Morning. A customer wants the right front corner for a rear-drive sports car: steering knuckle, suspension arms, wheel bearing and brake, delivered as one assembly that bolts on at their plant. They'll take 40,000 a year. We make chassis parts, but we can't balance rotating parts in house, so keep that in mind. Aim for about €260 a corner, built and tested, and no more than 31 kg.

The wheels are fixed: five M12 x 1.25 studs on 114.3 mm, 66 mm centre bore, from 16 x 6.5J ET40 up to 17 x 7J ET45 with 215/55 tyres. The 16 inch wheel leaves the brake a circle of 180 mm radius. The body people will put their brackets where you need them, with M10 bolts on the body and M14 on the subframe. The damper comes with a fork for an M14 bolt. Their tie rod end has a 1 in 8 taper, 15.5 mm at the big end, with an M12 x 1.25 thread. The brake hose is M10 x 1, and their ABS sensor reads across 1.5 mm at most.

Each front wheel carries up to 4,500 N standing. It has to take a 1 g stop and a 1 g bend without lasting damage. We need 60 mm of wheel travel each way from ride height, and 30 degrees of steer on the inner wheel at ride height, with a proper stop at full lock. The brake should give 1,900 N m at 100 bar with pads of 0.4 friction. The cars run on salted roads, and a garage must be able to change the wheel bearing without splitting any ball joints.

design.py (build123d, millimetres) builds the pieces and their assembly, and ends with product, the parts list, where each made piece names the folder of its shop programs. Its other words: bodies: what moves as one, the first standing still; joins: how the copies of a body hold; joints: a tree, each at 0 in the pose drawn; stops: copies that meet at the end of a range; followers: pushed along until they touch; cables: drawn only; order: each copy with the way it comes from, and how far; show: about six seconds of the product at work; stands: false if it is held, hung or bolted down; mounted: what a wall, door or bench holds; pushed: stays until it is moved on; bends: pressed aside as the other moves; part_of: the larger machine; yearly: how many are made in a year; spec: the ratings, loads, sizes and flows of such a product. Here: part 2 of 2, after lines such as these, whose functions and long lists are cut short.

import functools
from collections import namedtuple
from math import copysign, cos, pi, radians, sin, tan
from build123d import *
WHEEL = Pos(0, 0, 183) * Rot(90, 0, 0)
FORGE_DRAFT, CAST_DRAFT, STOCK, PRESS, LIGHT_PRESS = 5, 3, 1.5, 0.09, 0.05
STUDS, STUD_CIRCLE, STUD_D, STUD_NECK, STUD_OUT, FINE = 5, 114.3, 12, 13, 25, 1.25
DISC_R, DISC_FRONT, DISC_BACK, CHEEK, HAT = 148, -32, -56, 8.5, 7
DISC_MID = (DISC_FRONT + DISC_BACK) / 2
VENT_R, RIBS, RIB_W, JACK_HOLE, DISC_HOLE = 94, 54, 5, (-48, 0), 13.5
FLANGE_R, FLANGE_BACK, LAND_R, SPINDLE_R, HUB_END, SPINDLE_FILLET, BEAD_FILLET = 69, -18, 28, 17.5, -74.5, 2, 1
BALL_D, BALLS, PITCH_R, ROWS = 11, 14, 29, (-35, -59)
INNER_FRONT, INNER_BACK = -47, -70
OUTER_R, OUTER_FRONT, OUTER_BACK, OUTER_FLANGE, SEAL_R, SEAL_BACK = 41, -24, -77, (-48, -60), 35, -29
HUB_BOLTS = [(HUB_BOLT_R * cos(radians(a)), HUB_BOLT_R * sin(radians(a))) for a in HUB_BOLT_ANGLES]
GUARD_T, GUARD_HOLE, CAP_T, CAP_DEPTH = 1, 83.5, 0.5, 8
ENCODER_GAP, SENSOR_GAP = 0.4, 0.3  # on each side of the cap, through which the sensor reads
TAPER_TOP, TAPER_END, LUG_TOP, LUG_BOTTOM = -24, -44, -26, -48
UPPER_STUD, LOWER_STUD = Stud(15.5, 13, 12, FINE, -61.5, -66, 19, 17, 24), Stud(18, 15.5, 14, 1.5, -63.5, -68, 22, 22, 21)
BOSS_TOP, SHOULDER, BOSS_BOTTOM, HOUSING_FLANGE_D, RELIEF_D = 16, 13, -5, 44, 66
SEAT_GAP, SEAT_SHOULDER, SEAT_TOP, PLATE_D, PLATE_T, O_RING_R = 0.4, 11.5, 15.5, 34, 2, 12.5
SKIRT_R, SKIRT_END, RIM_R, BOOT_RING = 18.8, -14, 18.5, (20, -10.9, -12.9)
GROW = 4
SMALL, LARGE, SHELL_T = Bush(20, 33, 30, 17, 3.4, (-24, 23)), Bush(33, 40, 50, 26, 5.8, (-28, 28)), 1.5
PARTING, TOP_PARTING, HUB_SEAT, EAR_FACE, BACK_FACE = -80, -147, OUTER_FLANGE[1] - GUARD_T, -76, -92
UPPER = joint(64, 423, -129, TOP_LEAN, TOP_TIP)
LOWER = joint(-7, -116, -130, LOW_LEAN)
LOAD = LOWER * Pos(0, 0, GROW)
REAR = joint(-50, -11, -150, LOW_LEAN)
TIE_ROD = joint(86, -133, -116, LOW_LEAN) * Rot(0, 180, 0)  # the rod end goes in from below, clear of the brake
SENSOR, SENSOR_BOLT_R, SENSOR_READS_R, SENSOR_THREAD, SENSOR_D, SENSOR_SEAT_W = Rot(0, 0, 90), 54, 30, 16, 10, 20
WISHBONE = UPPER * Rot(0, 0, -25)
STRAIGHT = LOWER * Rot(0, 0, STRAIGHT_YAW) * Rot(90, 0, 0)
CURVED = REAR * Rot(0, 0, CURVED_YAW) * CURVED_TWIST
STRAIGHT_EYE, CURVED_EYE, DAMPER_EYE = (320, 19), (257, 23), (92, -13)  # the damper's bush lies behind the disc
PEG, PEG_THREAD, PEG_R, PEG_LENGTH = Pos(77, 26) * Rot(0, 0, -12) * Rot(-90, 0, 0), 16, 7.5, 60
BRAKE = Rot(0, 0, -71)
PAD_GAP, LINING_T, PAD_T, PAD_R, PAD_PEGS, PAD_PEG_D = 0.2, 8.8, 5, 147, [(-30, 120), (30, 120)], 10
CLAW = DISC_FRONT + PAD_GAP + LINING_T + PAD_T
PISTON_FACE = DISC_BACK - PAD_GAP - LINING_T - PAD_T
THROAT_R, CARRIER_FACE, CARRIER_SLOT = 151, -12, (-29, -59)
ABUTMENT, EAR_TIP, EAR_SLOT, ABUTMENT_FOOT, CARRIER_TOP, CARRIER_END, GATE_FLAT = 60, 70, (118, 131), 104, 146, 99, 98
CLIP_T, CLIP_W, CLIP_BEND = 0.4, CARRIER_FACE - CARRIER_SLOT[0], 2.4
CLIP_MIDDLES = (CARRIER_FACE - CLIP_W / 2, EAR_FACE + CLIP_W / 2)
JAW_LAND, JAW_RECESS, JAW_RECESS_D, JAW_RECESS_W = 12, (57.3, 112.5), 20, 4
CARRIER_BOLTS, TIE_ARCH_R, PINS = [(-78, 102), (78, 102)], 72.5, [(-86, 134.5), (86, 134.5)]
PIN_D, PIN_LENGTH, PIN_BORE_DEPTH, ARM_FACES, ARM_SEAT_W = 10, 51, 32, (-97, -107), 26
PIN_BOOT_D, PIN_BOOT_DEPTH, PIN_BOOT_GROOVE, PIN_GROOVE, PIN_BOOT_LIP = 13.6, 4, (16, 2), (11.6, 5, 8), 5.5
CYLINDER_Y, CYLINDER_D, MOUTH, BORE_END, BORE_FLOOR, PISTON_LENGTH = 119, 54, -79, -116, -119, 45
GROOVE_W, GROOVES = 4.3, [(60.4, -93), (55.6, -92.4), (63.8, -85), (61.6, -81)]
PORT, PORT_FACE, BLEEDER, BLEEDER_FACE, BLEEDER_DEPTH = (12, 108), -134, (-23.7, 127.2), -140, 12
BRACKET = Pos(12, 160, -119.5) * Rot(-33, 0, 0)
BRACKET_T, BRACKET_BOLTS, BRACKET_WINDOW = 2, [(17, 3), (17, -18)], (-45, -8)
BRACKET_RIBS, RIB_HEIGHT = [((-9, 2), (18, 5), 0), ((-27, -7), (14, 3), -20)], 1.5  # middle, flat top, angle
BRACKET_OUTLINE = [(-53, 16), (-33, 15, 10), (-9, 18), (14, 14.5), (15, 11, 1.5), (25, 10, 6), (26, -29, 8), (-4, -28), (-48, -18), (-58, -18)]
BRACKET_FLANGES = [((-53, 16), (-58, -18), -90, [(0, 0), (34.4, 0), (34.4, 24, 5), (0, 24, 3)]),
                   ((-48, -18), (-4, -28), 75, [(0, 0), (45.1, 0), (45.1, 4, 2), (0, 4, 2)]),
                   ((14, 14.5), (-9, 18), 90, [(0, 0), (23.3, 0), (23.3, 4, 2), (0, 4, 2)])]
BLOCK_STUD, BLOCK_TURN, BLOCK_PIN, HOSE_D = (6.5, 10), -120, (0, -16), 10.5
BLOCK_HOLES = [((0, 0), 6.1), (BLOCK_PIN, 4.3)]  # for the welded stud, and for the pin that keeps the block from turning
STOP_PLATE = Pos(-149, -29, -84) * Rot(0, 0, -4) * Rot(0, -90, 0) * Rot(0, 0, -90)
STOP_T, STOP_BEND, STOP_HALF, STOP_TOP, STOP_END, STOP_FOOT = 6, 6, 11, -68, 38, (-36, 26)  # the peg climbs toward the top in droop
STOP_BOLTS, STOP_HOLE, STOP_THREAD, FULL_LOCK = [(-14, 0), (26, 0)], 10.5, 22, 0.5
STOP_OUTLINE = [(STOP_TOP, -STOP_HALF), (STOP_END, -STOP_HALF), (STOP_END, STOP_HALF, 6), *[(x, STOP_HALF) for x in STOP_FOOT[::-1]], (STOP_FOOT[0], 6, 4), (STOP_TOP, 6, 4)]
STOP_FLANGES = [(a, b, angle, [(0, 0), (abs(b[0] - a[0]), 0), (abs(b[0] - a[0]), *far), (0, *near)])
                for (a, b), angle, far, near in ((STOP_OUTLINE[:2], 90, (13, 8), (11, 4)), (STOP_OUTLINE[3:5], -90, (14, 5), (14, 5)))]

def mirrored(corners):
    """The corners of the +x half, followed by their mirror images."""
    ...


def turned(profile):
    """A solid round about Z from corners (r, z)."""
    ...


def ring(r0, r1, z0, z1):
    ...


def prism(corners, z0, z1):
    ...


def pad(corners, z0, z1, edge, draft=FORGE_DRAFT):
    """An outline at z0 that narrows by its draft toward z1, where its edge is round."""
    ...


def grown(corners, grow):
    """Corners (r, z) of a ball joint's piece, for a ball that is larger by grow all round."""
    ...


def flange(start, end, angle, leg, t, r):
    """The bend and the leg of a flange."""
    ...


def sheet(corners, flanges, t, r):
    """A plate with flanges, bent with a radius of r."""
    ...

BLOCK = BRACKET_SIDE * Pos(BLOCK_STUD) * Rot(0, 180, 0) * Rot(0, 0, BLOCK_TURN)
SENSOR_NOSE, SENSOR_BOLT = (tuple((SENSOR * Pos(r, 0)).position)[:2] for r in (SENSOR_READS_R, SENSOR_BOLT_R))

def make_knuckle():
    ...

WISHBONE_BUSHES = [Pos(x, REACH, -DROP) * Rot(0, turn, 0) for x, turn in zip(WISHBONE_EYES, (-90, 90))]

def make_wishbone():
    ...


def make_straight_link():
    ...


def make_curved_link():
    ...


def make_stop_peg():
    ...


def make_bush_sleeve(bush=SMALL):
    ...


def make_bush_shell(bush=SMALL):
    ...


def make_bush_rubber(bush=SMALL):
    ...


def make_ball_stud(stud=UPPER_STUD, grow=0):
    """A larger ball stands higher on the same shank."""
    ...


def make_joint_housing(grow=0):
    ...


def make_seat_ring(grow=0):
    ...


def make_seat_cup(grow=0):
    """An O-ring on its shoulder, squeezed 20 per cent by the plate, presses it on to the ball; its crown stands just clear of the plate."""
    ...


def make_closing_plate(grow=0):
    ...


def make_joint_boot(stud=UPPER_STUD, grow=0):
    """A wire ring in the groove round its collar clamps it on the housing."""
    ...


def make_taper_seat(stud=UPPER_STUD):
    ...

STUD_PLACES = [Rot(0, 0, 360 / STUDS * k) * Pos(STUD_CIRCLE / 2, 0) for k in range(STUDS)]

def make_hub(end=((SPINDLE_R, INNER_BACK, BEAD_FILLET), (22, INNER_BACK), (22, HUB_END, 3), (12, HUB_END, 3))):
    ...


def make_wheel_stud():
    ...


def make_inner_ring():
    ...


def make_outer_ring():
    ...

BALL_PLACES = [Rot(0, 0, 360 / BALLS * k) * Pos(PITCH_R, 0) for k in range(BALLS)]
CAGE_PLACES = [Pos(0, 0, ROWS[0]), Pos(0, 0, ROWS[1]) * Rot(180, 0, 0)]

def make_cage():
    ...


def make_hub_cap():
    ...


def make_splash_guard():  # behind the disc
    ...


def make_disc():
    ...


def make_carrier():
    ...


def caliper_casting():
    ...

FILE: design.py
def make_caliper():
    with BuildPart() as part:
        add(caliper_casting())
        add(ring(0, 145, CLAW, CLAW - 5), mode=Mode.SUBTRACT)
        with Locations((0, CYLINDER_Y)):
            add(ring(0, CYLINDER_D / 2, MOUTH, BORE_END), mode=Mode.SUBTRACT)
            for d, floor in GROOVES:
                add(ring(0, d / 2, floor, floor + GROOVE_W), mode=Mode.SUBTRACT)
        with Locations(*PINS):
            add(ring(0, 4.25, *ARM_FACES), mode=Mode.SUBTRACT)
            add(ring(0, 12.5, ARM_FACES[1], ARM_FACES[1] - 3), mode=Mode.SUBTRACT)
            with Locations((0, 0, ARM_FACES[0] + 2)):
                Box(ARM_SEAT_W, 50, 4, mode=Mode.SUBTRACT)
        # Brake port, and bleed port at the top of the bore, M10 x 1
        add(Pos(PORT) * ring(0, 12.5, PORT_FACE, PORT_FACE - 10), mode=Mode.SUBTRACT)
        add(Pos(PORT) * ring(0, 5, PORT_FACE, BORE_FLOOR), mode=Mode.SUBTRACT)
        seat = BLEEDER_FACE + BLEEDER_DEPTH
        add(Pos(BLEEDER) * turned([(0, BLEEDER_FACE), (5, BLEEDER_FACE), (5, seat), (4.5, seat), (1.5, seat + 1.8), (1.5, BORE_END), (0, BORE_END)]), mode=Mode.SUBTRACT)
    return part.part


PISTON_R, PISTON_HOLLOW, PISTON_GROOVE = CYLINDER_D / 2 - 0.05, 22, (25.3, -3, -7)  # radius, from, to


def make_piston():
    groove, top, bottom = PISTON_GROOVE
    return turned([(PISTON_HOLLOW, 0), (PISTON_R, 0), (PISTON_R, top), (groove, top), (groove, bottom), (PISTON_R, bottom), (PISTON_R, -PISTON_LENGTH, 1.5),
                   (0, -PISTON_LENGTH), (0, 6 - PISTON_LENGTH), (PISTON_HOLLOW, 6 - PISTON_LENGTH, 4)])


def make_piston_seal():
    """Squeezed 15 per cent, against the front wall of its groove."""
    d, floor = GROOVES[0]
    return ring(d / 2 - 3.8, d / 2, floor + GROOVE_W - 3, floor + GROOVE_W)


BOOT_LEGS, BOOT_FOLDS, BOOT_T = (27.3, 28.6, 29.9), (-84.3, -72), 0.7


def make_piston_boot():
    """Two folds unroll as the linings wear, 16 mm in all; a bead at each end is held in its groove, the inner one stretched 5 per cent."""
    (groove, top, bottom), (d, floor), (a, b, c), (low, high), t = PISTON_GROOVE, GROOVES[2], BOOT_LEGS, BOOT_FOLDS, BOOT_T
    top, bottom, lip, bead = PISTON_FACE + top - 0.3, PISTON_FACE + bottom + 0.3, 0.95 * groove, d / 2 + 0.2
    return turned([(lip, top), (a + t, top), (a + t, low + t, 0.25), (b, low + t, 0.25), (b, high, 0.9), (c + t, high, 0.9), (c + t, floor + GROOVE_W), (bead, floor + GROOVE_W),
                   (bead, floor), (c, floor), (c, high - t, 0.25), (b + t, high - t, 0.25), (b + t, low, 0.9), (a, low, 0.9), (a, bottom), (lip, bottom)])


def make_slide_pin():
    with BuildPart() as part:
        add(turned([(0, 0), (6.5, 0), (6.5, 18), (PIN_D / 2 - 0.05, 20), (PIN_D / 2 - 0.05, PIN_LENGTH, 1), (0, PIN_LENGTH)]))
        with BuildSketch():
            RegularPolygon(8.5, 6, major_radius=False)
        extrude(amount=5)
        add([ring(0, 4, 0, 12), ring(PIN_GROOVE[0] / 2, 7, *PIN_GROOVE[1:])], mode=Mode.SUBTRACT)
    return part.part


def make_pin_boot():
    """Four deep folds hold 26 of wall for a span of 13, which grows to 22 as pads and disc wear."""
    (d, width), (_, start, end) = PIN_BOOT_GROOVE, PIN_GROOVE
    mouth, r = EAR_FACE - ARM_FACES[0], PIN_BOOT_D / 2 + 0.15
    floor, heights = mouth + PIN_BOOT_DEPTH, [end + (mouth - end) * k / 8 for k in range(1, 8)]
    outside, inside = ([(radii[k % 2], z, 0.3) for k, z in enumerate(heights)] for radii in ((12, 8.3), (10.2, 6.5)))
    return turned([(PIN_BOOT_LIP, start), (8.5, start), (8.5, end), *outside, (8.3, mouth), (r, mouth), (r, floor - width), (d / 2, floor - width), (d / 2, floor),
                   (5.1, floor), (5.1, mouth + 0.5), *inside[::-1], (6.6, end), (PIN_BOOT_LIP, end)])


PAD_PLAY = CLIP_T + 0.3
PAD_END, PAD_TIP = ABUTMENT - PAD_PLAY, EAR_TIP - PAD_PLAY
PAD_OUTLINE = mirrored([(0, 97, 10), (10, 97, 3), (14, 94, 3), (48, 94, 5), (PAD_END, 108.5, 4), (PAD_END, EAR_SLOT[0] + PAD_PLAY, 2), (PAD_TIP, EAR_SLOT[0] + PAD_PLAY, 3),
                        (PAD_TIP, EAR_SLOT[1] - PAD_PLAY, 3), (PAD_END - 4, EAR_SLOT[1] - PAD_PLAY, 2), (PAD_END - 6, 138, 3), (0, PAD_R + 10, 125)][1:])
PAD_PLACES = [Pos(0, 0, CLAW - PAD_T) * Rot(0, 180, 0), Pos(0, 0, PISTON_FACE + PAD_T)]


def make_pad_plate():
    with BuildPart() as part:
        add(prism(PAD_OUTLINE, -PAD_T, 0))
        with Locations(*PAD_PEGS):
            Cylinder(PAD_PEG_D / 2, 2 * PAD_T, mode=Mode.SUBTRACT)
    return part.part


def make_lining():
    with BuildPart() as part:
        add(pad(mirrored([(44, 101, 6), (53, 113, 6), (50, 137, 5), (0, PAD_R + 8, 120)]), 0, LINING_T, 0.5, CAST_DRAFT))
        with Locations(*PAD_PEGS):
            add(ring(0, PAD_PEG_D / 2, 1 - PAD_T, 0))
    return part.part


# The clip's middle line, from its lead-in tab to the spring leg that presses on the pad's lower edge
CLIP_LINE = [(ABUTMENT + 6, 154), (ABUTMENT - CLIP_T / 2, 147, 2.2), (ABUTMENT - CLIP_T / 2, EAR_SLOT[1] - CLIP_T / 2, 2.2),
             (EAR_TIP - CLIP_T / 2, EAR_SLOT[1] - CLIP_T / 2, 2.8), (EAR_TIP - CLIP_T / 2, EAR_SLOT[0] + CLIP_T / 2, 2.8),
             (ABUTMENT - CLIP_T / 2, EAR_SLOT[0] + CLIP_T / 2, 2.2), (ABUTMENT - CLIP_T / 2, 108, 2.2), (50.5, 97.2)]
CLIP_PLACES = [Pos(0, 0, z) * Rot(0, turn, 0) for z in CLIP_MIDDLES for turn in (0, 180)]
# Two jaws on the flat below the slot grip the carrier's land; a notch frees each, and the spring leg tapers so that the pad rides on to it
CLIP_FLAT, CLIP_JAW, CLIP_NOTCH, CLIP_TIP_W = Plane.YZ.offset(ABUTMENT - CLIP_T).location, (110.5, 114.5), (109.5, 115.5), 10
CLIP_JAWS = [((a, side * JAW_LAND / 2), (b, side * JAW_LAND / 2), 130, [(0, 0), (4, 0), (4, 3.2, 0.5), (0, 3.2, 0.5)])
             for side, (a, b) in ((-1, CLIP_JAW), (1, CLIP_JAW[::-1]))]


def clip_edge(tip, root, end):
    """One edge of the strip, from the spring leg's tip: along it, and across."""
    (a, b), half = CLIP_NOTCH, CLIP_W / 2
    return [(tip, CLIP_TIP_W / 2), (root, half), (a, half), *[(y, JAW_LAND / 2) for y in (a, *CLIP_JAW, b)], (b, half), (end, half)]


def make_pad_clip():
    with BuildPart() as part:
        with BuildSketch():
            with BuildLine() as line:
                Polyline(*[c[:2] for c in CLIP_LINE])
                for x, y, r in CLIP_LINE[1:-1]:
                    fillet(line.vertices().sort_by_distance((x, y, 0))[0], r)
            trace(line_width=CLIP_T)
        extrude(amount=CLIP_W / 2, both=True)
        edge = clip_edge(CLIP_LINE[-1][1] - 0.2, CLIP_LINE[-2][1] - 1, CLIP_LINE[0][1] + 1)
        add(Plane.YZ * prism(edge + [(y, -z) for y, z in edge[::-1]], 0, EAR_TIP), mode=Mode.INTERSECT)
        add([CLIP_FLAT * piece for jaw in CLIP_JAWS for piece in flange(*jaw, CLIP_T, CLIP_BEND)])
    return part.part


def make_hose_bracket():
    with BuildPart() as part:
        add(sheet(BRACKET_OUTLINE, BRACKET_FLANGES, BRACKET_T, BRACKET_T))
        for middle, top, angle in BRACKET_RIBS:
            for z, mode in ((BRACKET_T, Mode.ADD), (0, Mode.SUBTRACT)):
                with BuildSketch(Pos(*middle, z)):
                    SlotOverall(*[size + 2 * RIB_HEIGHT for size in top], rotation=angle)
                extrude(amount=RIB_HEIGHT, taper=45, mode=mode)
        with Locations(*BRACKET_BOLTS):
            Cylinder(3.3, 10, mode=Mode.SUBTRACT)
        add(Pos(BRACKET_WINDOW) * prism(mirrored([(4, -2.5, 1), (4, 2.5, 1)]), 0, BRACKET_T), mode=Mode.SUBTRACT)
        for place, d in BLOCK_HOLES:
            add(BRACKET.inverse() * BLOCK * Pos(place) * ring(0, d / 2, 0, -BRACKET_T), mode=Mode.SUBTRACT)
    return part.part

def make_stop_plate():  # folded, not drawn to a dish
    with BuildPart() as part:
        add(sheet(STOP_OUTLINE, STOP_FLANGES, STOP_T, STOP_BEND))
        with Locations(*STOP_BOLTS):
            add(ring(0, STOP_HOLE / 2, 0, STOP_T), mode=Mode.SUBTRACT)
    return part.part


# Bought parts
def hexagon(af, z0, z1):
    with BuildPart() as part:
        with BuildSketch(Plane.XY.offset(z0)):
            RegularPolygon(af / 2, 6, major_radius=False)
        extrude(amount=z1 - z0)
        add(turned([(0, z0), (af, z0), (af / 2, z1), (0, z1)]) + ring(0, af, z0, z1 - af / 20), mode=Mode.INTERSECT)
    return part.part


def make_flange_bolt(d, length):
    af, rim = {6: (10, 7), 8: (12, 8.75), 10: (14, 10.5), 12: (17, 13)}[d]  # JIS B 1189
    with BuildPart() as part:
        add(turned([(0, -length), (d / 2 - 0.6, -length), (d / 2, 0.6 - length), (d / 2, 0), (rim, 0), (rim, 1), (af / 2, d / 4), (0, d / 4)]))
        add(hexagon(af, 1, d))
    return part.part


def make_lock_nut(d, af, body, height):
    return hexagon(af, 0, body) + turned([(0, body), (0.47 * af, body), (0.4 * af, height), (0, height)]) - ring(0, d / 2, 0, height)


def make_castle_nut(stud):
    d, crown, rim = stud.thread, stud.flats / 2 - 0.5, 0.15 * stud.thread  # the flange of ISO 4161 spans the taper seat's bore
    with BuildPart() as part:
        add(turned([(0, 0), (d + 1, 0), (d + 1, rim), (crown, 2 * rim), (crown, d + 3.5), (0, d + 3.5)]))
        add(hexagon(stud.flats, 1, d - 1))
        add(ring(0, d / 2, 0, d + 4), mode=Mode.SUBTRACT)
        with Locations((0, 0, d + 2)), PolarLocations(0, 3, angular_range=180):
            Box(24, 3.5, 5, mode=Mode.SUBTRACT)
    return part.part


def make_split_pin(stud):
    half = stud.flats / 2
    with BuildPart() as part:
        Cylinder(1.5, 2 * half + 1, rotation=(0, 90, 0))
        with Locations((half + 1.6, 0)):
            Torus(2, 0.8)
        with Locations((-half, 0)):
            Box(1.4, 9, 2.6)
    return part.part


def make_circlip(grow=0):
    with BuildPart() as part:
        add(ring(18 + grow, 21.5 + grow, BOSS_BOTTOM - grow, BOSS_BOTTOM - grow - 1.75))
        with Locations((0, 20 + grow)):
            Box(4, 10, 30, mode=Mode.SUBTRACT)
    return part.part


def make_boot_ring(grow=0):
    r, top, bottom = BOOT_RING
    return turned(grown([(r - 0.2, top - 0.1, 0.3), (r + 0.7, top - 0.1, 0.3), (r + 0.7, bottom + 0.1, 0.3), (r - 0.2, bottom + 0.1, 0.3)], grow))


def make_o_ring(grow=0):
    return Pos(0, 0, (SEAT_SHOULDER + SEAT_TOP) / 2 + grow) * Torus(O_RING_R + grow / 2, 2.5)


def make_hub_seal():
    return turned([(SEAL_R + 0.1, OUTER_FRONT), (SEAL_R + 0.1, SEAL_BACK), (33, SEAL_BACK), (33, -25.5), (30, -25.5), (LAND_R + 1, -28), (LAND_R - 0.2, -28),
                   (LAND_R - 0.2, -26.5), (29, OUTER_FRONT)])


def make_encoder():
    return turned([(LAND_R - 0.04, -65.5), (LAND_R + 0.8, -65.5), (LAND_R + 0.8, -75), (32, -75), (32, OUTER_BACK + ENCODER_GAP), (LAND_R - 0.04, OUTER_BACK + ENCODER_GAP)])


def make_sensor():
    with BuildPart() as part:
        add(prism([(SENSOR_READS_R - 6, -7, 6), (SENSOR_BOLT_R + 8, -7, 6), (SENSOR_BOLT_R + 8, 7, 6), (SENSOR_READS_R - 6, 7, 6)], BACK_FACE - 7, BACK_FACE))
        with Locations((SENSOR_READS_R, 0)):
            add(ring(0, SENSOR_D / 2 - 0.05, OUTER_BACK - CAP_T - SENSOR_GAP, BACK_FACE - 14))
        with Locations((SENSOR_BOLT_R, 0)):
            add(ring(0, 3.2, BACK_FACE, BACK_FACE - 7), mode=Mode.SUBTRACT)
    return part.part


def make_lead_sleeve():
    return turned([(2.4, -8), (8, -8, 1), (8, -1), (5, -1), (5, 1), (8, 1), (4.6, 9), (4, 42), (2.4, 42)])


HOSE_TAILS = [Pos(5, -27, 11) * Rot(90, 0, 0), Pos(-5, -27, 6.5) * Rot(102, 0, 0)]


def ferrule():
    return turned([(0, -2), (5, -2), (5, 0), (6.8, 1), (6.8, 10), (6.2, 11), (6.2, 13), (6.8, 14), (6.8, 17), (6.2, 18), (6.2, 20), (7.2, 22), (7.2, 24), (0, 24)])


def make_hose_block():
    with BuildPart() as part:
        add(prism(mirrored([(11, -27, 1.5), (11, 7, 1.5)]), 0, 18))
        with Locations(*HOSE_TAILS):
            add(ferrule())
        add(Pos(BLOCK_PIN) * ring(0, 2, 0, -BRACKET_T))
        add(ring(0, 3.3, 0, 18), mode=Mode.SUBTRACT)
        # The passage from hose to hose
        add([place * ring(0, 1.6, -10, 24) for place in HOSE_TAILS], mode=Mode.SUBTRACT)
        with Locations((0.5, -18, 9.5)):
            Box(13, 4, 7, mode=Mode.SUBTRACT)
    return part.part


def make_hose_end():
    return ferrule() + hexagon(15, -8, -2) + ring(0, 5, -18, -8) - ring(0, 1.6, -18, 2) - ring(0, HOSE_D / 2, 2, 24)


def make_plug():
    return prism(mirrored([(8, -5, 2), (8, 5, 2)]), 0, 28)


def make_block_stud():  # its head is projection welded behind the bracket
    return turned([(0, -1.5), (6, -1.5), (6, 0), (3, 0), (3, 34.4), (2.4, 35), (0, 35)])


BANJO = Pos(*PORT, PORT_FACE - 1) * Rot(180, 0, 0)
# The banjo's steel neck bends 90 degrees, up and inboard, to meet the hose's loop
BANJO_NECK, BANJO_REACH, BANJO_RISE, BANJO_BEND = Pos(0, 0, 5) * Rot(0, 0, -35) * Rot(140, 0, 0), 29, 19, 15
BANJO_TAIL = BANJO_NECK * Pos(BANJO_REACH, BANJO_RISE) * Rot(-90, 0, 0)


def banjo_neck(r, into):
    """A round bar from the eye's hollow, round the bend and so far into the ferrule."""
    with BuildPart() as part:
        with BuildLine():
            FilletPolyline((4, 0), (BANJO_REACH, 0), (BANJO_REACH, BANJO_RISE + into), radius=BANJO_BEND)
        with BuildSketch(Plane.YZ.offset(4)):
            Circle(r)
        sweep()
    return BANJO_NECK * part.part


def make_banjo():
    with BuildPart() as part:
        add(turned([(0, 0), (9, 0, 1.5), (9, 10, 1.5), (0, 10)]))
        add(banjo_neck(3.5, 0))
        add(BANJO_TAIL * ferrule())
        add(turned([(0, 0), (5.1, 0), (5.1, 3), (6.5, 3), (6.5, 7), (5.1, 7), (5.1, 10), (0, 10)]), mode=Mode.SUBTRACT)
        add(banjo_neck(1.6, 24), mode=Mode.SUBTRACT)
    return part.part


def make_banjo_bolt():
    with BuildPart() as part:
        add(ring(0, 5, -22, 0))
        add(hexagon(14, 0, 6))
        add(ring(0, 2, -22, -4), mode=Mode.SUBTRACT)
        with Locations((0, 0, -6)):
            Cylinder(1.5, 12, rotation=(0, 90, 0), mode=Mode.SUBTRACT)
    return part.part


def make_bleed_screw():
    with BuildPart() as part:
        add(turned([(0, -BLEEDER_DEPTH - 2.1), (1, -BLEEDER_DEPTH - 2.1), (4, -BLEEDER_DEPTH - 0.3), (4, -9), (5, -9), (5, 3), (2.8, 8), (2.8, 12), (3.5, 13), (2.5, 17), (0, 17)]))
        add(hexagon(10, 2, 8))
    return part.part


def make_bleed_cap():
    return turned([(2.8, 9), (4.8, 9), (4.8, 19, 2), (0, 19), (0, 17), (2.5, 17), (3.5, 13), (2.8, 12)])


def at(place, *point):
    """A point of a frame that stands in the wheel frame, as the product has it."""
    return [round(v, 2) for v in (WHEEL * place * Pos(point or (0, 0, 0))).position]


def way(place, *direction):
    return [round(v, 4) for v in (WHEEL * place * Pos(direction)).position - (WHEEL * place).position]


HUB, FLIP = Pos(0, 0, 0), Rot(180, 0, 0)
LEAD_SLEEVE, PLUG = Pos(-160, -92, -125) * Rot(0, 0, 38) * Rot(90, 0, 0), Pos(-129, -178, -55)
HOSE_END = Pos(170, 25, -375)  # on the car's body, at the end of 400 of free hose
JOINTS, SHANKS = [UPPER, REAR, LOAD], [UPPER, REAR, LOWER]
BUSHES = [*[WISHBONE * p for p in WISHBONE_BUSHES], CURVED * Pos(CURVED_EYE), STRAIGHT * Pos(STRAIGHT_EYE), STRAIGHT * Pos(DAMPER_EYE)]
NUT = Pos(0, 0, LUG_BOTTOM) * FLIP

if __name__ == "__main__":
    housing, seat_ring, seat_cup, plate, circlip = make_joint_housing(), make_seat_ring(), make_seat_cup(), make_closing_plate(), make_circlip()
    o_ring, boot_ring, taper_seat = make_o_ring(), make_boot_ring(), make_taper_seat()
    lower_seat, nut, split_pin = (make(LOWER_STUD) for make in (make_taper_seat, make_castle_nut, make_split_pin))
    sleeve, shell, rubber = make_bush_sleeve(), make_bush_shell(), make_bush_rubber()
    link_sleeve, link_shell, link_rubber = make_bush_sleeve(LARGE), make_bush_shell(LARGE), make_bush_rubber(LARGE)
    wheel_stud, cage, ball = make_wheel_stud(), make_cage(), Sphere(BALL_D / 2)
    pad_plate, lining, clip, pin, pin_boot = make_pad_plate(), make_lining(), make_pad_clip(), make_slide_pin(), make_pin_boot()
    hub_bolt, carrier_bolt, short_bolt, long_bolt = make_flange_bolt(12, 45), make_flange_bolt(12, 30), make_flange_bolt(6, 16), make_flange_bolt(8, 20)
    stop_bolt, washer = make_flange_bolt(10, 25), ring(5.1, 8, 0, 1)
    brake = WHEEL * BRAKE
    assembly = Compound(children=[
        WHEEL * make_knuckle(),  # Knuckle-1
        WHEEL * WISHBONE * make_wishbone(),  # Wishbone-1
        WHEEL * CURVED * make_curved_link(),  # Curved link-1
        WHEEL * STRAIGHT * make_straight_link(),  # Straight link-1
        WHEEL * CURVED * PEG * make_stop_peg(),  # Stop peg-1
        *[WHEEL * p * sleeve for p in BUSHES[:2]],  # Bush sleeve
        *[WHEEL * p * rubber for p in BUSHES[:2]],  # Bush rubber
        *[WHEEL * p * shell for p in BUSHES[:2]],  # Bush shell
        *[WHEEL * p * link_sleeve for p in BUSHES[2:]],  # Link sleeve
        *[WHEEL * p * link_rubber for p in BUSHES[2:]],  # Link rubber
        *[WHEEL * p * link_shell for p in BUSHES[2:]],  # Link shell
        *[WHEEL * p * housing for p in JOINTS[:2]],  # Joint housing
        *[WHEEL * p * seat_ring for p in JOINTS[:2]],  # Seat ring
        *[WHEEL * p * seat_cup for p in JOINTS[:2]],  # Seat cup
        *[WHEEL * p * o_ring for p in JOINTS[:2]],  # O-ring
        *[WHEEL * p * plate for p in JOINTS[:2]],  # Closing plate
        *[WHEEL * p * circlip for p in JOINTS[:2]],  # Circlip
        *[WHEEL * p * boot_ring for p in JOINTS[:2]],  # Boot ring
        WHEEL * LOAD * make_joint_housing(GROW),  # Load joint housing-1
        WHEEL * LOAD * make_seat_ring(GROW),  # Load seat ring-1
        WHEEL * LOAD * make_seat_cup(GROW),  # Load seat cup-1
        WHEEL * LOAD * make_o_ring(GROW),  # Load O-ring-1
        WHEEL * LOAD * make_closing_plate(GROW),  # Load closing plate-1
        WHEEL * LOAD * make_circlip(GROW),  # Load circlip-1
        WHEEL * LOAD * make_boot_ring(GROW),  # Load boot ring-1
        WHEEL * LOAD * make_joint_boot(LOWER_STUD, GROW),  # Load boot-1
        WHEEL * LOWER * make_ball_stud(LOWER_STUD, GROW),  # Load stud-1
        WHEEL * UPPER * make_ball_stud(),  # Upper stud-1
        WHEEL * UPPER * make_joint_boot(),  # Upper boot-1
        *[WHEEL * p * taper_seat for p in (UPPER, TIE_ROD)],  # Upper seat
        WHEEL * UPPER * NUT * make_castle_nut(UPPER_STUD),  # Upper nut-1
        WHEEL * UPPER * Pos(0, 0, UPPER_STUD.pin) * make_split_pin(UPPER_STUD),  # Upper split pin-1
        WHEEL * REAR * make_ball_stud(LOWER_STUD),  # Lower stud-1
        WHEEL * REAR * make_joint_boot(LOWER_STUD),  # Lower boot-1
        *[WHEEL * p * lower_seat for p in SHANKS[1:]],  # Lower seat
        *[WHEEL * p * NUT * nut for p in SHANKS[1:]],  # Lower nut
        *[WHEEL * p * Pos(0, 0, LOWER_STUD.pin) * split_pin for p in SHANKS[1:]],  # Lower split pin
        WHEEL * make_hub(),  # Hub-1
        *[WHEEL * p * wheel_stud for p in STUD_PLACES],  # Wheel stud
        WHEEL * make_inner_ring(),  # Inner ring-1
        WHEEL * make_outer_ring(),  # Outer ring-1
        *[WHEEL * p * cage for p in CAGE_PLACES],  # Cage
        *[WHEEL * row * p * ball for row in CAGE_PLACES for p in BALL_PLACES],  # Ball
        WHEEL * make_hub_seal(),  # Hub seal-1
        WHEEL * make_encoder(),  # Encoder-1
        WHEEL * make_hub_cap(),  # Hub cap-1
        WHEEL * make_splash_guard(),  # Splash guard-1
        *[WHEEL * Pos(*p, BACK_FACE) * FLIP * hub_bolt for p in HUB_BOLTS],  # Hub bolt
        WHEEL * SENSOR * make_sensor(),  # Speed sensor-1
        WHEEL * Pos(*SENSOR_BOLT, BACK_FACE - 7) * FLIP * make_flange_bolt(6, 20),  # Sensor bolt-1
        WHEEL * LEAD_SLEEVE * make_lead_sleeve(),  # Lead sleeve-1
        WHEEL * PLUG * make_plug(),  # Plug-1
        WHEEL * make_disc(),  # Disc-1
        brake * make_carrier(),  # Carrier-1
        *[brake * Pos(*p, BACK_FACE) * FLIP * carrier_bolt for p in CARRIER_BOLTS],  # Carrier bolt
        *[brake * p * clip for p in CLIP_PLACES],  # Pad clip
        *[brake * p * pad_plate for p in PAD_PLACES],  # Pad plate
        *[brake * p * lining for p in PAD_PLACES],  # Lining
        brake * make_caliper(),  # Caliper-1
        brake * Pos(0, CYLINDER_Y, PISTON_FACE) * make_piston(),  # Piston-1
        brake * Pos(0, CYLINDER_Y) * make_piston_seal(),  # Piston seal-1
        brake * Pos(0, CYLINDER_Y) * make_piston_boot(),  # Piston boot-1
        *[brake * Pos(*p, ARM_FACES[0]) * pin for p in PINS],  # Slide pin
        *[brake * Pos(*p, ARM_FACES[0]) * pin_boot for p in PINS],  # Pin boot
        *[brake * Pos(*p, ARM_FACES[1]) * FLIP * long_bolt for p in PINS],  # Long bolt
        brake * BANJO * make_banjo(),  # Banjo-1
        *[brake * BANJO * Pos(0, 0, z) * washer for z in (-1, 10)],  # Sealing washer
        brake * BANJO * Pos(0, 0, 11) * make_banjo_bolt(),  # Banjo bolt-1
        brake * Pos(*BLEEDER, BLEEDER_FACE) * FLIP * make_bleed_screw(),  # Bleed screw-1
        brake * Pos(*BLEEDER, BLEEDER_FACE) * FLIP * make_bleed_cap(),  # Bleed cap-1
        WHEEL * BRACKET * make_hose_bracket(),  # Hose bracket-1
        *[WHEEL * BRACKET * Pos(*p, BRACKET_T) * short_bolt for p in BRACKET_BOLTS],  # Short bolt
        WHEEL * BLOCK * Pos(0, 0, -BRACKET_T) * make_block_stud(),  # Block stud-1
        WHEEL * BLOCK * make_hose_block(),  # Hose block-1
        WHEEL * BLOCK * Pos(0, 0, 18) * make_lock_nut(6, 10, 5.2, 7),  # Block nut-1
        WHEEL * HOSE_END * make_hose_end(),  # Hose end-1
        WHEEL * STOP_PLATE * make_stop_plate(),  # Stop plate-1
        *[WHEEL * STOP_PLATE * Pos(*p, STOP_T) * stop_bolt for p in STOP_BOLTS],  # Stop bolt
    ])


FLAKE = "black zinc flake"  # the coat of the bought bolts and nuts, which stand in road spray


def made(material, finish, **more):
    return {"material": material, "finish": finish, **more}


def bought(name, finish="zinc steel", material="steel", **more):
    return {"bought": name, "finish": finish, "material": material, **more}


def thread(male, d, pitch, start, end):
    return {"male": male, "d": d, "pitch": pitch, "from": list(start), "to": list(end)}


def bolt(d, pitch, length):
    return bought(f"hexagon flange bolt M{d}x{pitch}x{length}, class 10.9", FLAKE, threads=[thread(True, d, pitch, (0, 0, 0), (0, 0, -length))])


def ball_stud(stud):
    return made("alloy steel 42CrMo4", "blackened steel", threads=[thread(True, stud.thread, stud.pitch, (0, 0, TAPER_END - 2.5), (0, 0, stud.end))])


def castle_nut(stud):
    return bought(f"flanged castle nut M{stud.thread}x{stud.pitch}", FLAKE, threads=[thread(False, stud.thread, stud.pitch, (0, 0, 0), (0, 0, stud.thread - 1))])


def copies(name, *numbers):
    return [f"{name}-{n}" for n in numbers]


def along(place, z0, z1):
    return (place * Pos(0, 0, z0)).position, (place * Pos(0, 0, z1)).position


FORGED = "aluminium 6061-T6", "aluminium"
MADE = {
    "Knuckle": made(*FORGED, threads=[*[thread(False, 6, 1, *along(BRACKET * Pos(p), 0, -17)) for p in BRACKET_BOLTS],
                                      *[thread(False, 10, 1.5, *along(STOP_PLATE * Pos(p), 0, -STOP_THREAD)) for p in STOP_BOLTS],
                                      thread(False, 6, 1, (*SENSOR_BOLT, BACK_FACE), (*SENSOR_BOLT, BACK_FACE + SENSOR_THREAD))]),
    "Wishbone": made(*FORGED), "Straight link": made(*FORGED),
    "Curved link": made(*FORGED, threads=[thread(False, 10, 1.5, *along(PEG, 0, -PEG_THREAD - 3))]),
    "Stop peg": made("bolt steel 23MnB4", "blackened steel", threads=[thread(True, 10, 1.5, (0, 0, -1.5), (0, 0, -PEG_THREAD))]),
    "Bush sleeve": made("steel C45", "blackened steel"), "Bush shell": made("cold-heading steel C10C", "blackened steel"),
    "Link sleeve": made("mild steel S235", "blackened steel"), "Link shell": made("cold-heading steel C10C", "blackened steel"),
    "Bush rubber": made("rubber NR", "black rubber"), "Link rubber": made("rubber NR", "black rubber"),
    "Upper stud": ball_stud(UPPER_STUD), "Upper boot": made("rubber CR", "black rubber"), "Upper seat": made("steel C45", "zinc steel"),
    "Lower stud": ball_stud(LOWER_STUD), "Lower boot": made("rubber CR", "black rubber"), "Lower seat": made("steel C45", "zinc steel"),
    "Load stud": ball_stud(LOWER_STUD), "Load boot": made("rubber CR", "black rubber"),
    **dict.fromkeys(["Joint housing", "Load joint housing"], made("cold-heading steel C10C", "zinc steel", set=True)),
    **dict.fromkeys(["Seat ring", "Seat cup", "Load seat ring", "Load seat cup"], made("acetal (POM)", "white plastic")),
    **dict.fromkeys(["Closing plate", "Load closing plate"], made("steel DC01", "zinc steel")),
    "Hub": made("steel C45", "blackened steel", set=True),
    "Wheel stud": made("bolt steel 23MnB4", "zinc steel", threads=[thread(True, STUD_D, FINE, (0, 0, -3), (0, 0, STUD_OUT))]),
    "Inner ring": made("bearing steel 100Cr6", "steel"),
    "Outer ring": made("steel C45", "blackened steel", threads=[thread(False, 12, FINE, *along(Pos(p), *OUTER_FLANGE)) for p in HUB_BOLTS]),
    "Cage": made("PA6-GF30", "black plastic"), "Hub cap": made("stainless steel 304", "stainless steel"), "Splash guard": made("steel DC01", "black paint"),
    "Disc": made("cast iron", "cast iron", threads=[thread(False, 8, 1.25, *along(Pos(JACK_HOLE), 0, -HAT))]),

    "Carrier": made("ductile iron", "#5c5e5e paint", threads=[thread(False, 12, FINE, *along(Pos(p), EAR_FACE, CARRIER_SLOT[1])) for p in CARRIER_BOLTS]),
    "Caliper": made("ductile iron", "#5c5e5e paint", threads=[thread(False, 10, 1, *along(Pos(PORT), PORT_FACE, BORE_FLOOR)),
                                                              thread(False, 10, 1, *along(Pos(BLEEDER), BLEEDER_FACE, BLEEDER_FACE + 10))]),
    "Pad clip": made("stainless spring steel 301", "stainless steel", flexible=True),
    "Pad plate": made("structural steel S355", "black paint"),
    "Lining": made("bakelite", "dark grey plastic"),  # a phenolic friction compound filled with fibre and metal
    "Piston": made("cold-heading steel C10C", "chrome"), "Piston seal": made("rubber EPDM", "black rubber"), "Piston boot": made("rubber EPDM", "black rubber"),
    "Slide pin": made("bolt steel 23MnB4", "zinc steel", threads=[thread(False, 8, 1.25, (0, 0, 0), (0, 0, 12))]),
    "Pin boot": made("rubber EPDM", "black rubber"),
    "Hose bracket": made("steel DC01", "black paint"),
    "Stop plate": made("structural steel S355", "black paint"),
}
BOUGHT = {
    "Circlip": bought("circlip DIN 471 38x1.75", "blackened steel", "spring steel", flexible=True),
    "Load circlip": bought("circlip DIN 471 46x1.75", "blackened steel", "spring steel", flexible=True),
    "O-ring": bought("ORING 20x5", "black rubber", "rubber NBR"), "Load O-ring": bought("ORING 24x5", "black rubber", "rubber NBR"),
    "Boot ring": bought("spiral boot clip 40, wire 0.9", "blackened steel", "spring steel", flexible=True),
    "Load boot ring": bought("spiral boot clip 48, wire 0.9", "blackened steel", "spring steel", flexible=True),
    "Upper nut": castle_nut(UPPER_STUD), "Upper split pin": bought("split pin ISO 1234 3.2x22", set=True),
    "Lower nut": castle_nut(LOWER_STUD), "Lower split pin": bought("split pin ISO 1234 3.2x28", set=True),
    "Ball": {"bought": f"BALL {BALL_D}"},
    "Hub seal": bought("hub lip seal 56x70x5", "black rubber", "rubber NBR"),
    "Encoder": bought("magnetic encoder ring 56x64, 48 pole pairs", "blackened steel"),
    "Speed sensor": bought("two-wire wheel speed sensor 12 V 14 mA", "black plastic", "PA6-GF30"),
    "Lead sleeve": bought("grommet sleeve for a 5 mm sensor lead", "dark grey rubber", "rubber EPDM"),
    "Plug": bought("sealed two-pole plug", "black plastic", "PBT-GF30"),
    "Hose end": bought("crimped brake hose end, M10x1 male", hosted=True, threads=[thread(True, 10, 1, (0, 0, -8), (0, 0, -18))]),
    "Hub bolt": bolt(12, FINE, 45), "Carrier bolt": bolt(12, FINE, 30), "Long bolt": bolt(8, 1.25, 20), "Stop bolt": bolt(10, 1.5, 25),
    "Short bolt": bolt(6, 1, 16), "Sensor bolt": bolt(6, 1, 20),
    "Banjo": bought("banjo hose end, 10 mm eye, 90 degree neck"), "Sealing washer": bought("copper sealing washer DIN 7603 10x16x1", "copper", "copper"),
    "Banjo bolt": bought("banjo bolt M10x1x22", threads=[thread(True, 10, 1, (0, 0, -10), (0, 0, -22))]),
    "Bleed screw": bought("bleed screw M10x1", threads=[thread(True, 10, 1, (0, 0, 2), (0, 0, -9))]),
    "Bleed cap": bought("bleed screw dust cap", "black rubber", "rubber EPDM"),
    "Hose block": bought("brake hose junction block with two crimped ends", "blackened steel"),
    "Block stud": bought("projection weld bolt M6x35, head 12", "blackened steel", threads=[thread(True, 6, 1, (0, 0, 3), (0, 0, 35))]),
    "Block nut": bought("ISO7040 M6", FLAKE),
}
INBOARD, OUTBOARD, RADIAL = [0, 1, 0], [0, -1, 0], way(BRAKE, 0, 1, 0)
# Where the car holds the arms with the wheel straight: the inner wheel steers 35.5 degrees from there to the stop, the outer 30 the other way
STRAIGHT_AHEAD = {"wishbone.turn": 25, "curved link.turn": -46, "straight link.turn": -63}
ROW_BALLS = [copies("Ball", *range(first, first + BALLS)) for first in (1, BALLS + 1)]


def sized(name, n):
    """A piece of ball joint n: 1 is the upper, 2 the rear, 3 the load joint."""
    if name in ("stud", "boot"):
        return f"{('Upper', 'Lower', 'Load')[n - 1]} {name}-1"
    if name in ("seat", "nut", "split pin"):
        return f"Upper {name}-1" if n == 1 else f"Lower {name}-{n - 1}"
    return f"Load {name}-1" if n == 3 else f"{name.capitalize()}-{n}"


def bush(name, n):
    return f"Bush {name}-{n}" if n < 3 else f"Link {name}-{n - 2}"


def socket_parts(n):
    return [sized(name, n) for name in ("joint housing", "seat ring", "seat cup", "O-ring", "closing plate", "circlip", "boot", "boot ring")]


def stud_parts(n):
    return [sized(name, n) for name in ("stud", "seat", "nut", "split pin")]


def bush_parts(*numbers):
    return [bush(name, n) for n in numbers for name in ("sleeve", "rubber", "shell")]


def put(names, direction=None, travel=80, **more):
    return {"put": [names] if isinstance(names, str) else names, **({"from": direction, "travel": travel} if direction else {}), **more}


def bush_steps(n):  # the rubber is cured between sleeve and shell, not pushed in
    axis = way(BUSHES[n - 1], 0, 0, 1)
    return [{"group": f"bush {n}", "steps": [put(bush("sleeve", n)), put(bush("shell", n), axis), put(bush("rubber", n), axis)]}, put(f"@bush {n}", axis, 55)]


def joint_steps(n):
    up, down = way(JOINTS[n - 1], 0, 0, 1), way(JOINTS[n - 1], 0, 0, -1)
    inside = [put(sized(name, n), up, 95) for name in ("seat ring", "stud", "seat cup", "O-ring", "closing plate")]
    return [{"group": f"joint {n}", "steps": [put(sized("joint housing", n)), *inside]}, put(f"@joint {n}", up, 95),
            put(sized("circlip", n), down, 70), put(sized("boot", n), down, 70), put(sized("boot ring", n), in_place="wound")]


def nut_steps(n):
    return [put(sized("nut", n), way(JOINTS[n - 1], 0, 0, -1), 22), put(sized("split pin", n), way(JOINTS[n - 1], 1, 0, 0), 24)]


def cable(d, *stations, last="knuckle"):
    """Each station: (a frame, the place along its z, the sense), or (a point, a direction) in the wheel frame."""
    through = [["knuckle", at(s[0], 0, 0, s[1]), way(s[0], 0, 0, s[2])] if len(s) == 3 else ["knuckle", at(HUB, *s[0]), way(HUB, *s[1])] for s in stations]
    through[-1][0] = last
    return {"d": d, "finish": "black rubber", "through": through}


def ball_joint(name, n, turn):
    """Only the seat's friction holds an arm until the car does; turn is the steering's range, and the ball alone would turn further."""
    place, tilt = JOINTS[n - 1], (UPPER_STUD if n == 1 else LOWER_STUD).tilt
    return {"name": name, "type": "ball", "on": "knuckle", "moves": name, "at": at(place), "axis": way(place, 0, 0, 1), "holds_by": [sized("seat cup", n), sized("stud", n)],
            "range": {"tilt": [-tilt, tilt], "lean": [-tilt, tilt], "turn": turn}, "after": STRAIGHT_AHEAD}


def spin(angle):
    """The ball rows go round at 0.43 of the wheel's speed."""
    return {"wheel": angle, "outer row": 0.43 * angle, "inner row": 0.43 * angle}


def slide(name, on, direction, travel, **more):
    return {"name": name, "type": "slide", "on": on, "moves": name, "at": at(BRAKE, 0, CYLINDER_Y, DISC_MID), "axis": direction, "range": [0, travel], **more}


product = {
    "name": "Front suspension corner", "yearly": 40000, "part_of": "car", "stands": False,
    "mounted": ["Knuckle-1"],  # the car holds the five bush sleeves and the tie rod, and the knuckle moves against them
    "pieces": {**{name: {"folder": name.lower().replace(" ", "_"), **piece} for name, piece in MADE.items()}, **BOUGHT},
    "bodies": {
        "knuckle": ["Knuckle-1"],
        "wishbone": ["Wishbone-1", *socket_parts(1), *bush_parts(1, 2)],
        "curved link": ["Curved link-1", "Stop peg-1", *socket_parts(2), *bush_parts(3)],
        "straight link": ["Straight link-1", *stud_parts(3), *bush_parts(4, 5)],
        "wheel": ["Hub-1", "Inner ring-1", "Encoder-1", *copies("Wheel stud", *range(1, STUDS + 1)),
                  "Disc-1"],  # the wheel's nuts clamp the disc, and only the pads keep it on until then
        "outer row": ["Cage-1", *ROW_BALLS[0]], "inner row": ["Cage-2", *ROW_BALLS[1]],
        "caliper": ["Caliper-1", "Piston seal-1", "Piston boot-1", *copies("Slide pin", 1, 2), *copies("Long bolt", 1, 2), "Banjo-1", "Banjo bolt-1",
                    *copies("Sealing washer", 1, 2), "Bleed screw-1", "Bleed cap-1"],
        "piston": ["Piston-1"], "outer pad": ["Pad plate-1", "Lining-1"], "inner pad": ["Pad plate-2", "Lining-2"],
    },
    "joins": [
        *[[bush("rubber", n), bush(part, n), "overmould"] for n in range(1, 6) for part in ("sleeve", "shell")],
        *[[bush("shell", n), arm, "press"] for n, arm in enumerate(["Wishbone-1", "Wishbone-1", "Curved link-1", "Straight link-1", "Straight link-1"], 1)],
        *[[sized("joint housing", n), arm, "press"] for n, arm in enumerate(["Wishbone-1", "Curved link-1", "Knuckle-1"], 1)],
        *[[name, "Knuckle-1", "press"] for name in ("Upper seat-1", "Upper seat-2", "Lower seat-1")], ["Lower seat-2", "Straight link-1", "press"],
        # The seats are only a push fit: floor and plate hold them
        *[[sized(name, n), sized(other, n), how] for n in (1, 2, 3) for name, other, how in (
            ("seat ring", "joint housing", "press"), ("seat cup", "joint housing", "press"), ("joint housing", "closing plate", "stake"),
            ("circlip", "joint housing", "snap"), ("boot", "joint housing", "snap"), ("boot ring", "boot", "clamp"))],
        *[[sized("split pin", n), sized("nut", n), "stake"] for n in (1, 2, 3)],  # its legs are bent round the nut
        *[[sized("stud", n), sized("seat", n), "press"] for n in (1, 2, 3)],  # the nut draws the taper tight
        *[[name, "Hub-1", "press"] for name in copies("Wheel stud", *range(1, STUDS + 1))],
        ["Inner ring-1", "Hub-1", "press"], ["Hub-1", "Inner ring-1", "stake"], ["Encoder-1", "Inner ring-1", "press"],
        ["Hub seal-1", "Outer ring-1", "press"], ["Hub cap-1", "Outer ring-1", "press"],
        *[[f"Lining-{n}", f"Pad plate-{n}", "overmould"] for n in (1, 2)],
        *[[name, "Carrier-1", "clamp"] for name in copies("Pad clip", 1, 2, 3, 4)],
        *[[name, "Carrier-1", "snap"] for name in copies("Pin boot", 1, 2)],
        ["Piston seal-1", "Caliper-1", "snap"], ["Piston boot-1", "Caliper-1", "snap"],
        ["Bleed cap-1", "Bleed screw-1", "snap"], ["Block stud-1", "Hose bracket-1", "weld"],
    ],
    "joints": [
        *[{"name": name, "type": "hinge", "on": "knuckle", "moves": name, "at": at(HUB, 0, 0, z), "axis": INBOARD}
          for name, z in (("wheel", INNER_FRONT), ("outer row", ROWS[0]), ("inner row", ROWS[1]))],
        ball_joint("wishbone", 1, [-15, 62]), ball_joint("curved link", 2, [-92, FULL_LOCK]), ball_joint("straight link", 3, [-112, 0]),
        # One stroke of the brake with new linings; as they wear, the caliper and each pad move on by 8 and the piston by 16
        slide("caliper", "knuckle", INBOARD, PAD_GAP),
        slide("piston", "caliper", OUTBOARD, 2 * PAD_GAP, after={"caliper": PAD_GAP}),
        slide("outer pad", "knuckle", INBOARD, PAD_GAP), slide("inner pad", "knuckle", OUTBOARD, PAD_GAP),
    ],
    "stops": [{"joint": "curved link.turn", "at": FULL_LOCK, "between": ["Stop peg-1", "Stop plate-1"]},
              {"joint": "outer pad", "at": PAD_GAP, "between": ["Lining-1", "Disc-1"]}, {"joint": "inner pad", "at": PAD_GAP, "between": ["Lining-2", "Disc-1"]}],
    "followers": [{"joint": "outer pad", "between": ["Pad plate-1", "Caliper-1"], "pushed": True},
                  {"joint": "inner pad", "between": ["Pad plate-2", "Piston-1"], "pushed": True}],
    "bends": [*[[f"Pad clip-{n}", f"Pad plate-{(n + 1) // 2}"] for n in (1, 2, 3, 4)], ["Piston boot-1", "Piston-1"],
              *[[sized("boot", n), other] for n, arm in enumerate(["Knuckle-1", "Knuckle-1", "Straight link-1"], 1) for other in (sized("stud", n), sized("seat", n), arm)]],
    "cables": [
        # The hoses bend on about 5 diameters and the lead on 3
        cable(HOSE_D, (BLOCK * HOSE_TAILS[0], 24, 1), ((-66, 80, -136), (0.05, -0.8, -0.4)), ((-52, 48, -152), (0.95, -1, -0.55)),
              ((127, 39, -240), (0.45, -0.4, -0.9)), (HOSE_END, 24, -1), (HOSE_END, 2, -1)),
        cable(HOSE_D, (BLOCK * HOSE_TAILS[1], 24, 1), ((-34, 69, -145), (0.7, -0.7, -0.35)), ((-5, 54, -163), (0.85, -0.1, -0.6)),
              ((34, 72, -200), (0.7, 1, -0.85)), ((89, 103, -220), (0.85, 0.1, 0)), ((126, 96, -216), (0.75, -0.4, 0.2)),
              ((152, 69, -199), (0.35, -0.8, 0.6)), (BRAKE * BANJO * BANJO_TAIL, 24, -1), last="caliper"),
        cable(5, (SENSOR * Pos(SENSOR_READS_R, 0), BACK_FACE - 14, -1), ((-4, 29, -118), (-0.6, -0.15, -0.8)), ((-128, -12, -106), (-0.75, -0.5, -0.45)),
              ((-171, -67, -130), (0.05, -0.9, 0.35)), (LEAD_SLEEVE, -8, 1), (LEAD_SLEEVE, 42, 1), ((-122, -153, -95), (0.1, -0.6, 1)), (PLUG, 0, 1)),
    ],
    "order": [
        put("Knuckle-1"),
        *[put(name, way(place, 0, 0, 1), 30) for name, place in (("Upper seat-1", UPPER), ("Upper seat-2", TIE_ROD), ("Lower seat-1", REAR))],
        *joint_steps(3),
        {"group": "hub", "steps": [put("Hub-1"), put(copies("Wheel stud", *range(1, STUDS + 1)), INBOARD, 50)]},
        {"group": "hub unit", "steps": [
            put("Outer ring-1"), put("Cage-1", OUTBOARD, 30), put(ROW_BALLS[0], OUTBOARD, 30), put("Hub seal-1", OUTBOARD, 20),
            put("Cage-2", INBOARD, 40), put(ROW_BALLS[1], INBOARD, 40), put("@hub", OUTBOARD, 70),
            put("Inner ring-1", INBOARD, 40), put("Encoder-1", INBOARD, 20), put("Hub cap-1", INBOARD, 20)]},
        put("Splash guard-1", OUTBOARD, 40), put("@hub unit", OUTBOARD, 40), put(copies("Hub bolt", 1, 2, 3, 4), INBOARD, 50),
        put("Speed sensor-1", INBOARD, 30), put("Sensor bolt-1", INBOARD, 30),
        {"group": "wishbone", "steps": [put("Wishbone-1"), *bush_steps(1), *bush_steps(2), *joint_steps(1)]},
        put("@wishbone", way(UPPER, 0, 0, 1), 50), *nut_steps(1),
        {"group": "curved link", "steps": [put("Curved link-1"), *bush_steps(3), *joint_steps(2), put("Stop peg-1", way(CURVED * PEG, 0, 0, 1), 20)]},
        put("@curved link", way(REAR, 0, 0, 1), 45), *nut_steps(2),
        {"group": "straight link", "steps": [put("Straight link-1"), *bush_steps(4), *bush_steps(5), put("Lower seat-2", way(LOWER, 0, 0, 1), 30)]},
        put("@straight link", way(LOWER, 0, 0, -1), 50), *nut_steps(3),
        put("Stop plate-1", way(STOP_PLATE, 0, 0, 1), 40), put(copies("Stop bolt", 1, 2), way(STOP_PLATE, 0, 0, 1), 30),
        {"group": "bracket", "steps": [put("Hose bracket-1"), put("Block stud-1", way(BLOCK, 0, 0, -1), 37)]},
        put("@bracket", way(BRACKET, 0, 0, 1), 40), put(copies("Short bolt", 1, 2), way(BRACKET, 0, 0, 1), 25),
        put("Hose block-1", way(BLOCK, 0, 0, 1), 40), put("Block nut-1", way(BLOCK, 0, 0, 1), 20),
        put("Disc-1", OUTBOARD, 90),
        {"group": "carrier", "steps": [put("Carrier-1"), put(copies("Pad clip", 1, 3), way(BRAKE, -1, 0, 0), 20), put(copies("Pad clip", 2, 4), way(BRAKE, 1, 0, 0), 20),
                                       put(copies("Pin boot", 1, 2), INBOARD, 20), put(copies("Slide pin", 1, 2), INBOARD, 60)]},
        put("@carrier", RADIAL, 90), put(copies("Carrier bolt", 1, 2), INBOARD, 35),
        # Each lining is hot pressed on to its plate, not pushed on
        *[step for n, side in ((1, OUTBOARD), (2, INBOARD)) for step in (
            {"group": f"pad {n}", "steps": [put(f"Pad plate-{n}"), put(f"Lining-{n}", [-v for v in side], 20)]}, put(f"@pad {n}", side, 30))],
        {"group": "caliper", "steps": [
            put("Caliper-1"), put("Piston seal-1", OUTBOARD, 30), put("Piston boot-1", OUTBOARD, 20),
            put("Piston-1", path=[[0, -43, 0], way(BRAKE, 0, -90, 0)]), put("Bleed screw-1", INBOARD, 20), put("Bleed cap-1", INBOARD, 15)]},
        put("@caliper", RADIAL, 90), put(copies("Long bolt", 1, 2), INBOARD, 25),
        put("Sealing washer-1", INBOARD, 20), put("Banjo-1", INBOARD, 20), put("Sealing washer-2", INBOARD, 20), put("Banjo bolt-1", INBOARD, 30),
        put("Lead sleeve-1", way(HUB, -1, 0, 0), 60), put("Plug-1", way(HUB, -1, 0, 0), 40), put("Hose end-1", INBOARD, 40),
    ],
    "spec": {"grams": 27600, "mates": [["Hub-1", f"PCD {STUD_CIRCLE}"]],
             "loads": [{"on": "Hub-1", "newtons": 5000, "way": [0, 0, 1], "at": at(HUB, 0, 0, -HAT)}, {"in": "Caliper-1", "bar": 100},
                       {"on": "Stop plate-1", "newtons": 5000, "way": way(STOP_PLATE, 0, 1, 0), "at": at(STOP_PLATE, -58, -23, 13)}]},
    "show": [{"move": {**STRAIGHT_AHEAD, **spin(180)}, "seconds": 1.2},
             {"move": {"wishbone.lean": 14, "curved link.tilt": 10, "straight link.tilt": 10, **spin(480)}, "seconds": 1, "steady": True},
             {"move": {"wishbone.lean": -14, "curved link.tilt": -10, "straight link.tilt": -10, **spin(840)}, "seconds": 1.2, "steady": True},
             {"move": {"wishbone.lean": 0, "curved link.tilt": 0, "straight link.tilt": 0, **spin(1020)}, "seconds": 0.8, "steady": True},
             {"move": {"caliper": 0.9 * PAD_GAP, "piston": 1.8 * PAD_GAP, **spin(1080)}, "seconds": 0.8},
             {"move": {"caliper": 0, "piston": 0, "curved link.turn": 0, "straight link.turn": 0, "wishbone.turn": 0}, "seconds": 1}],
}
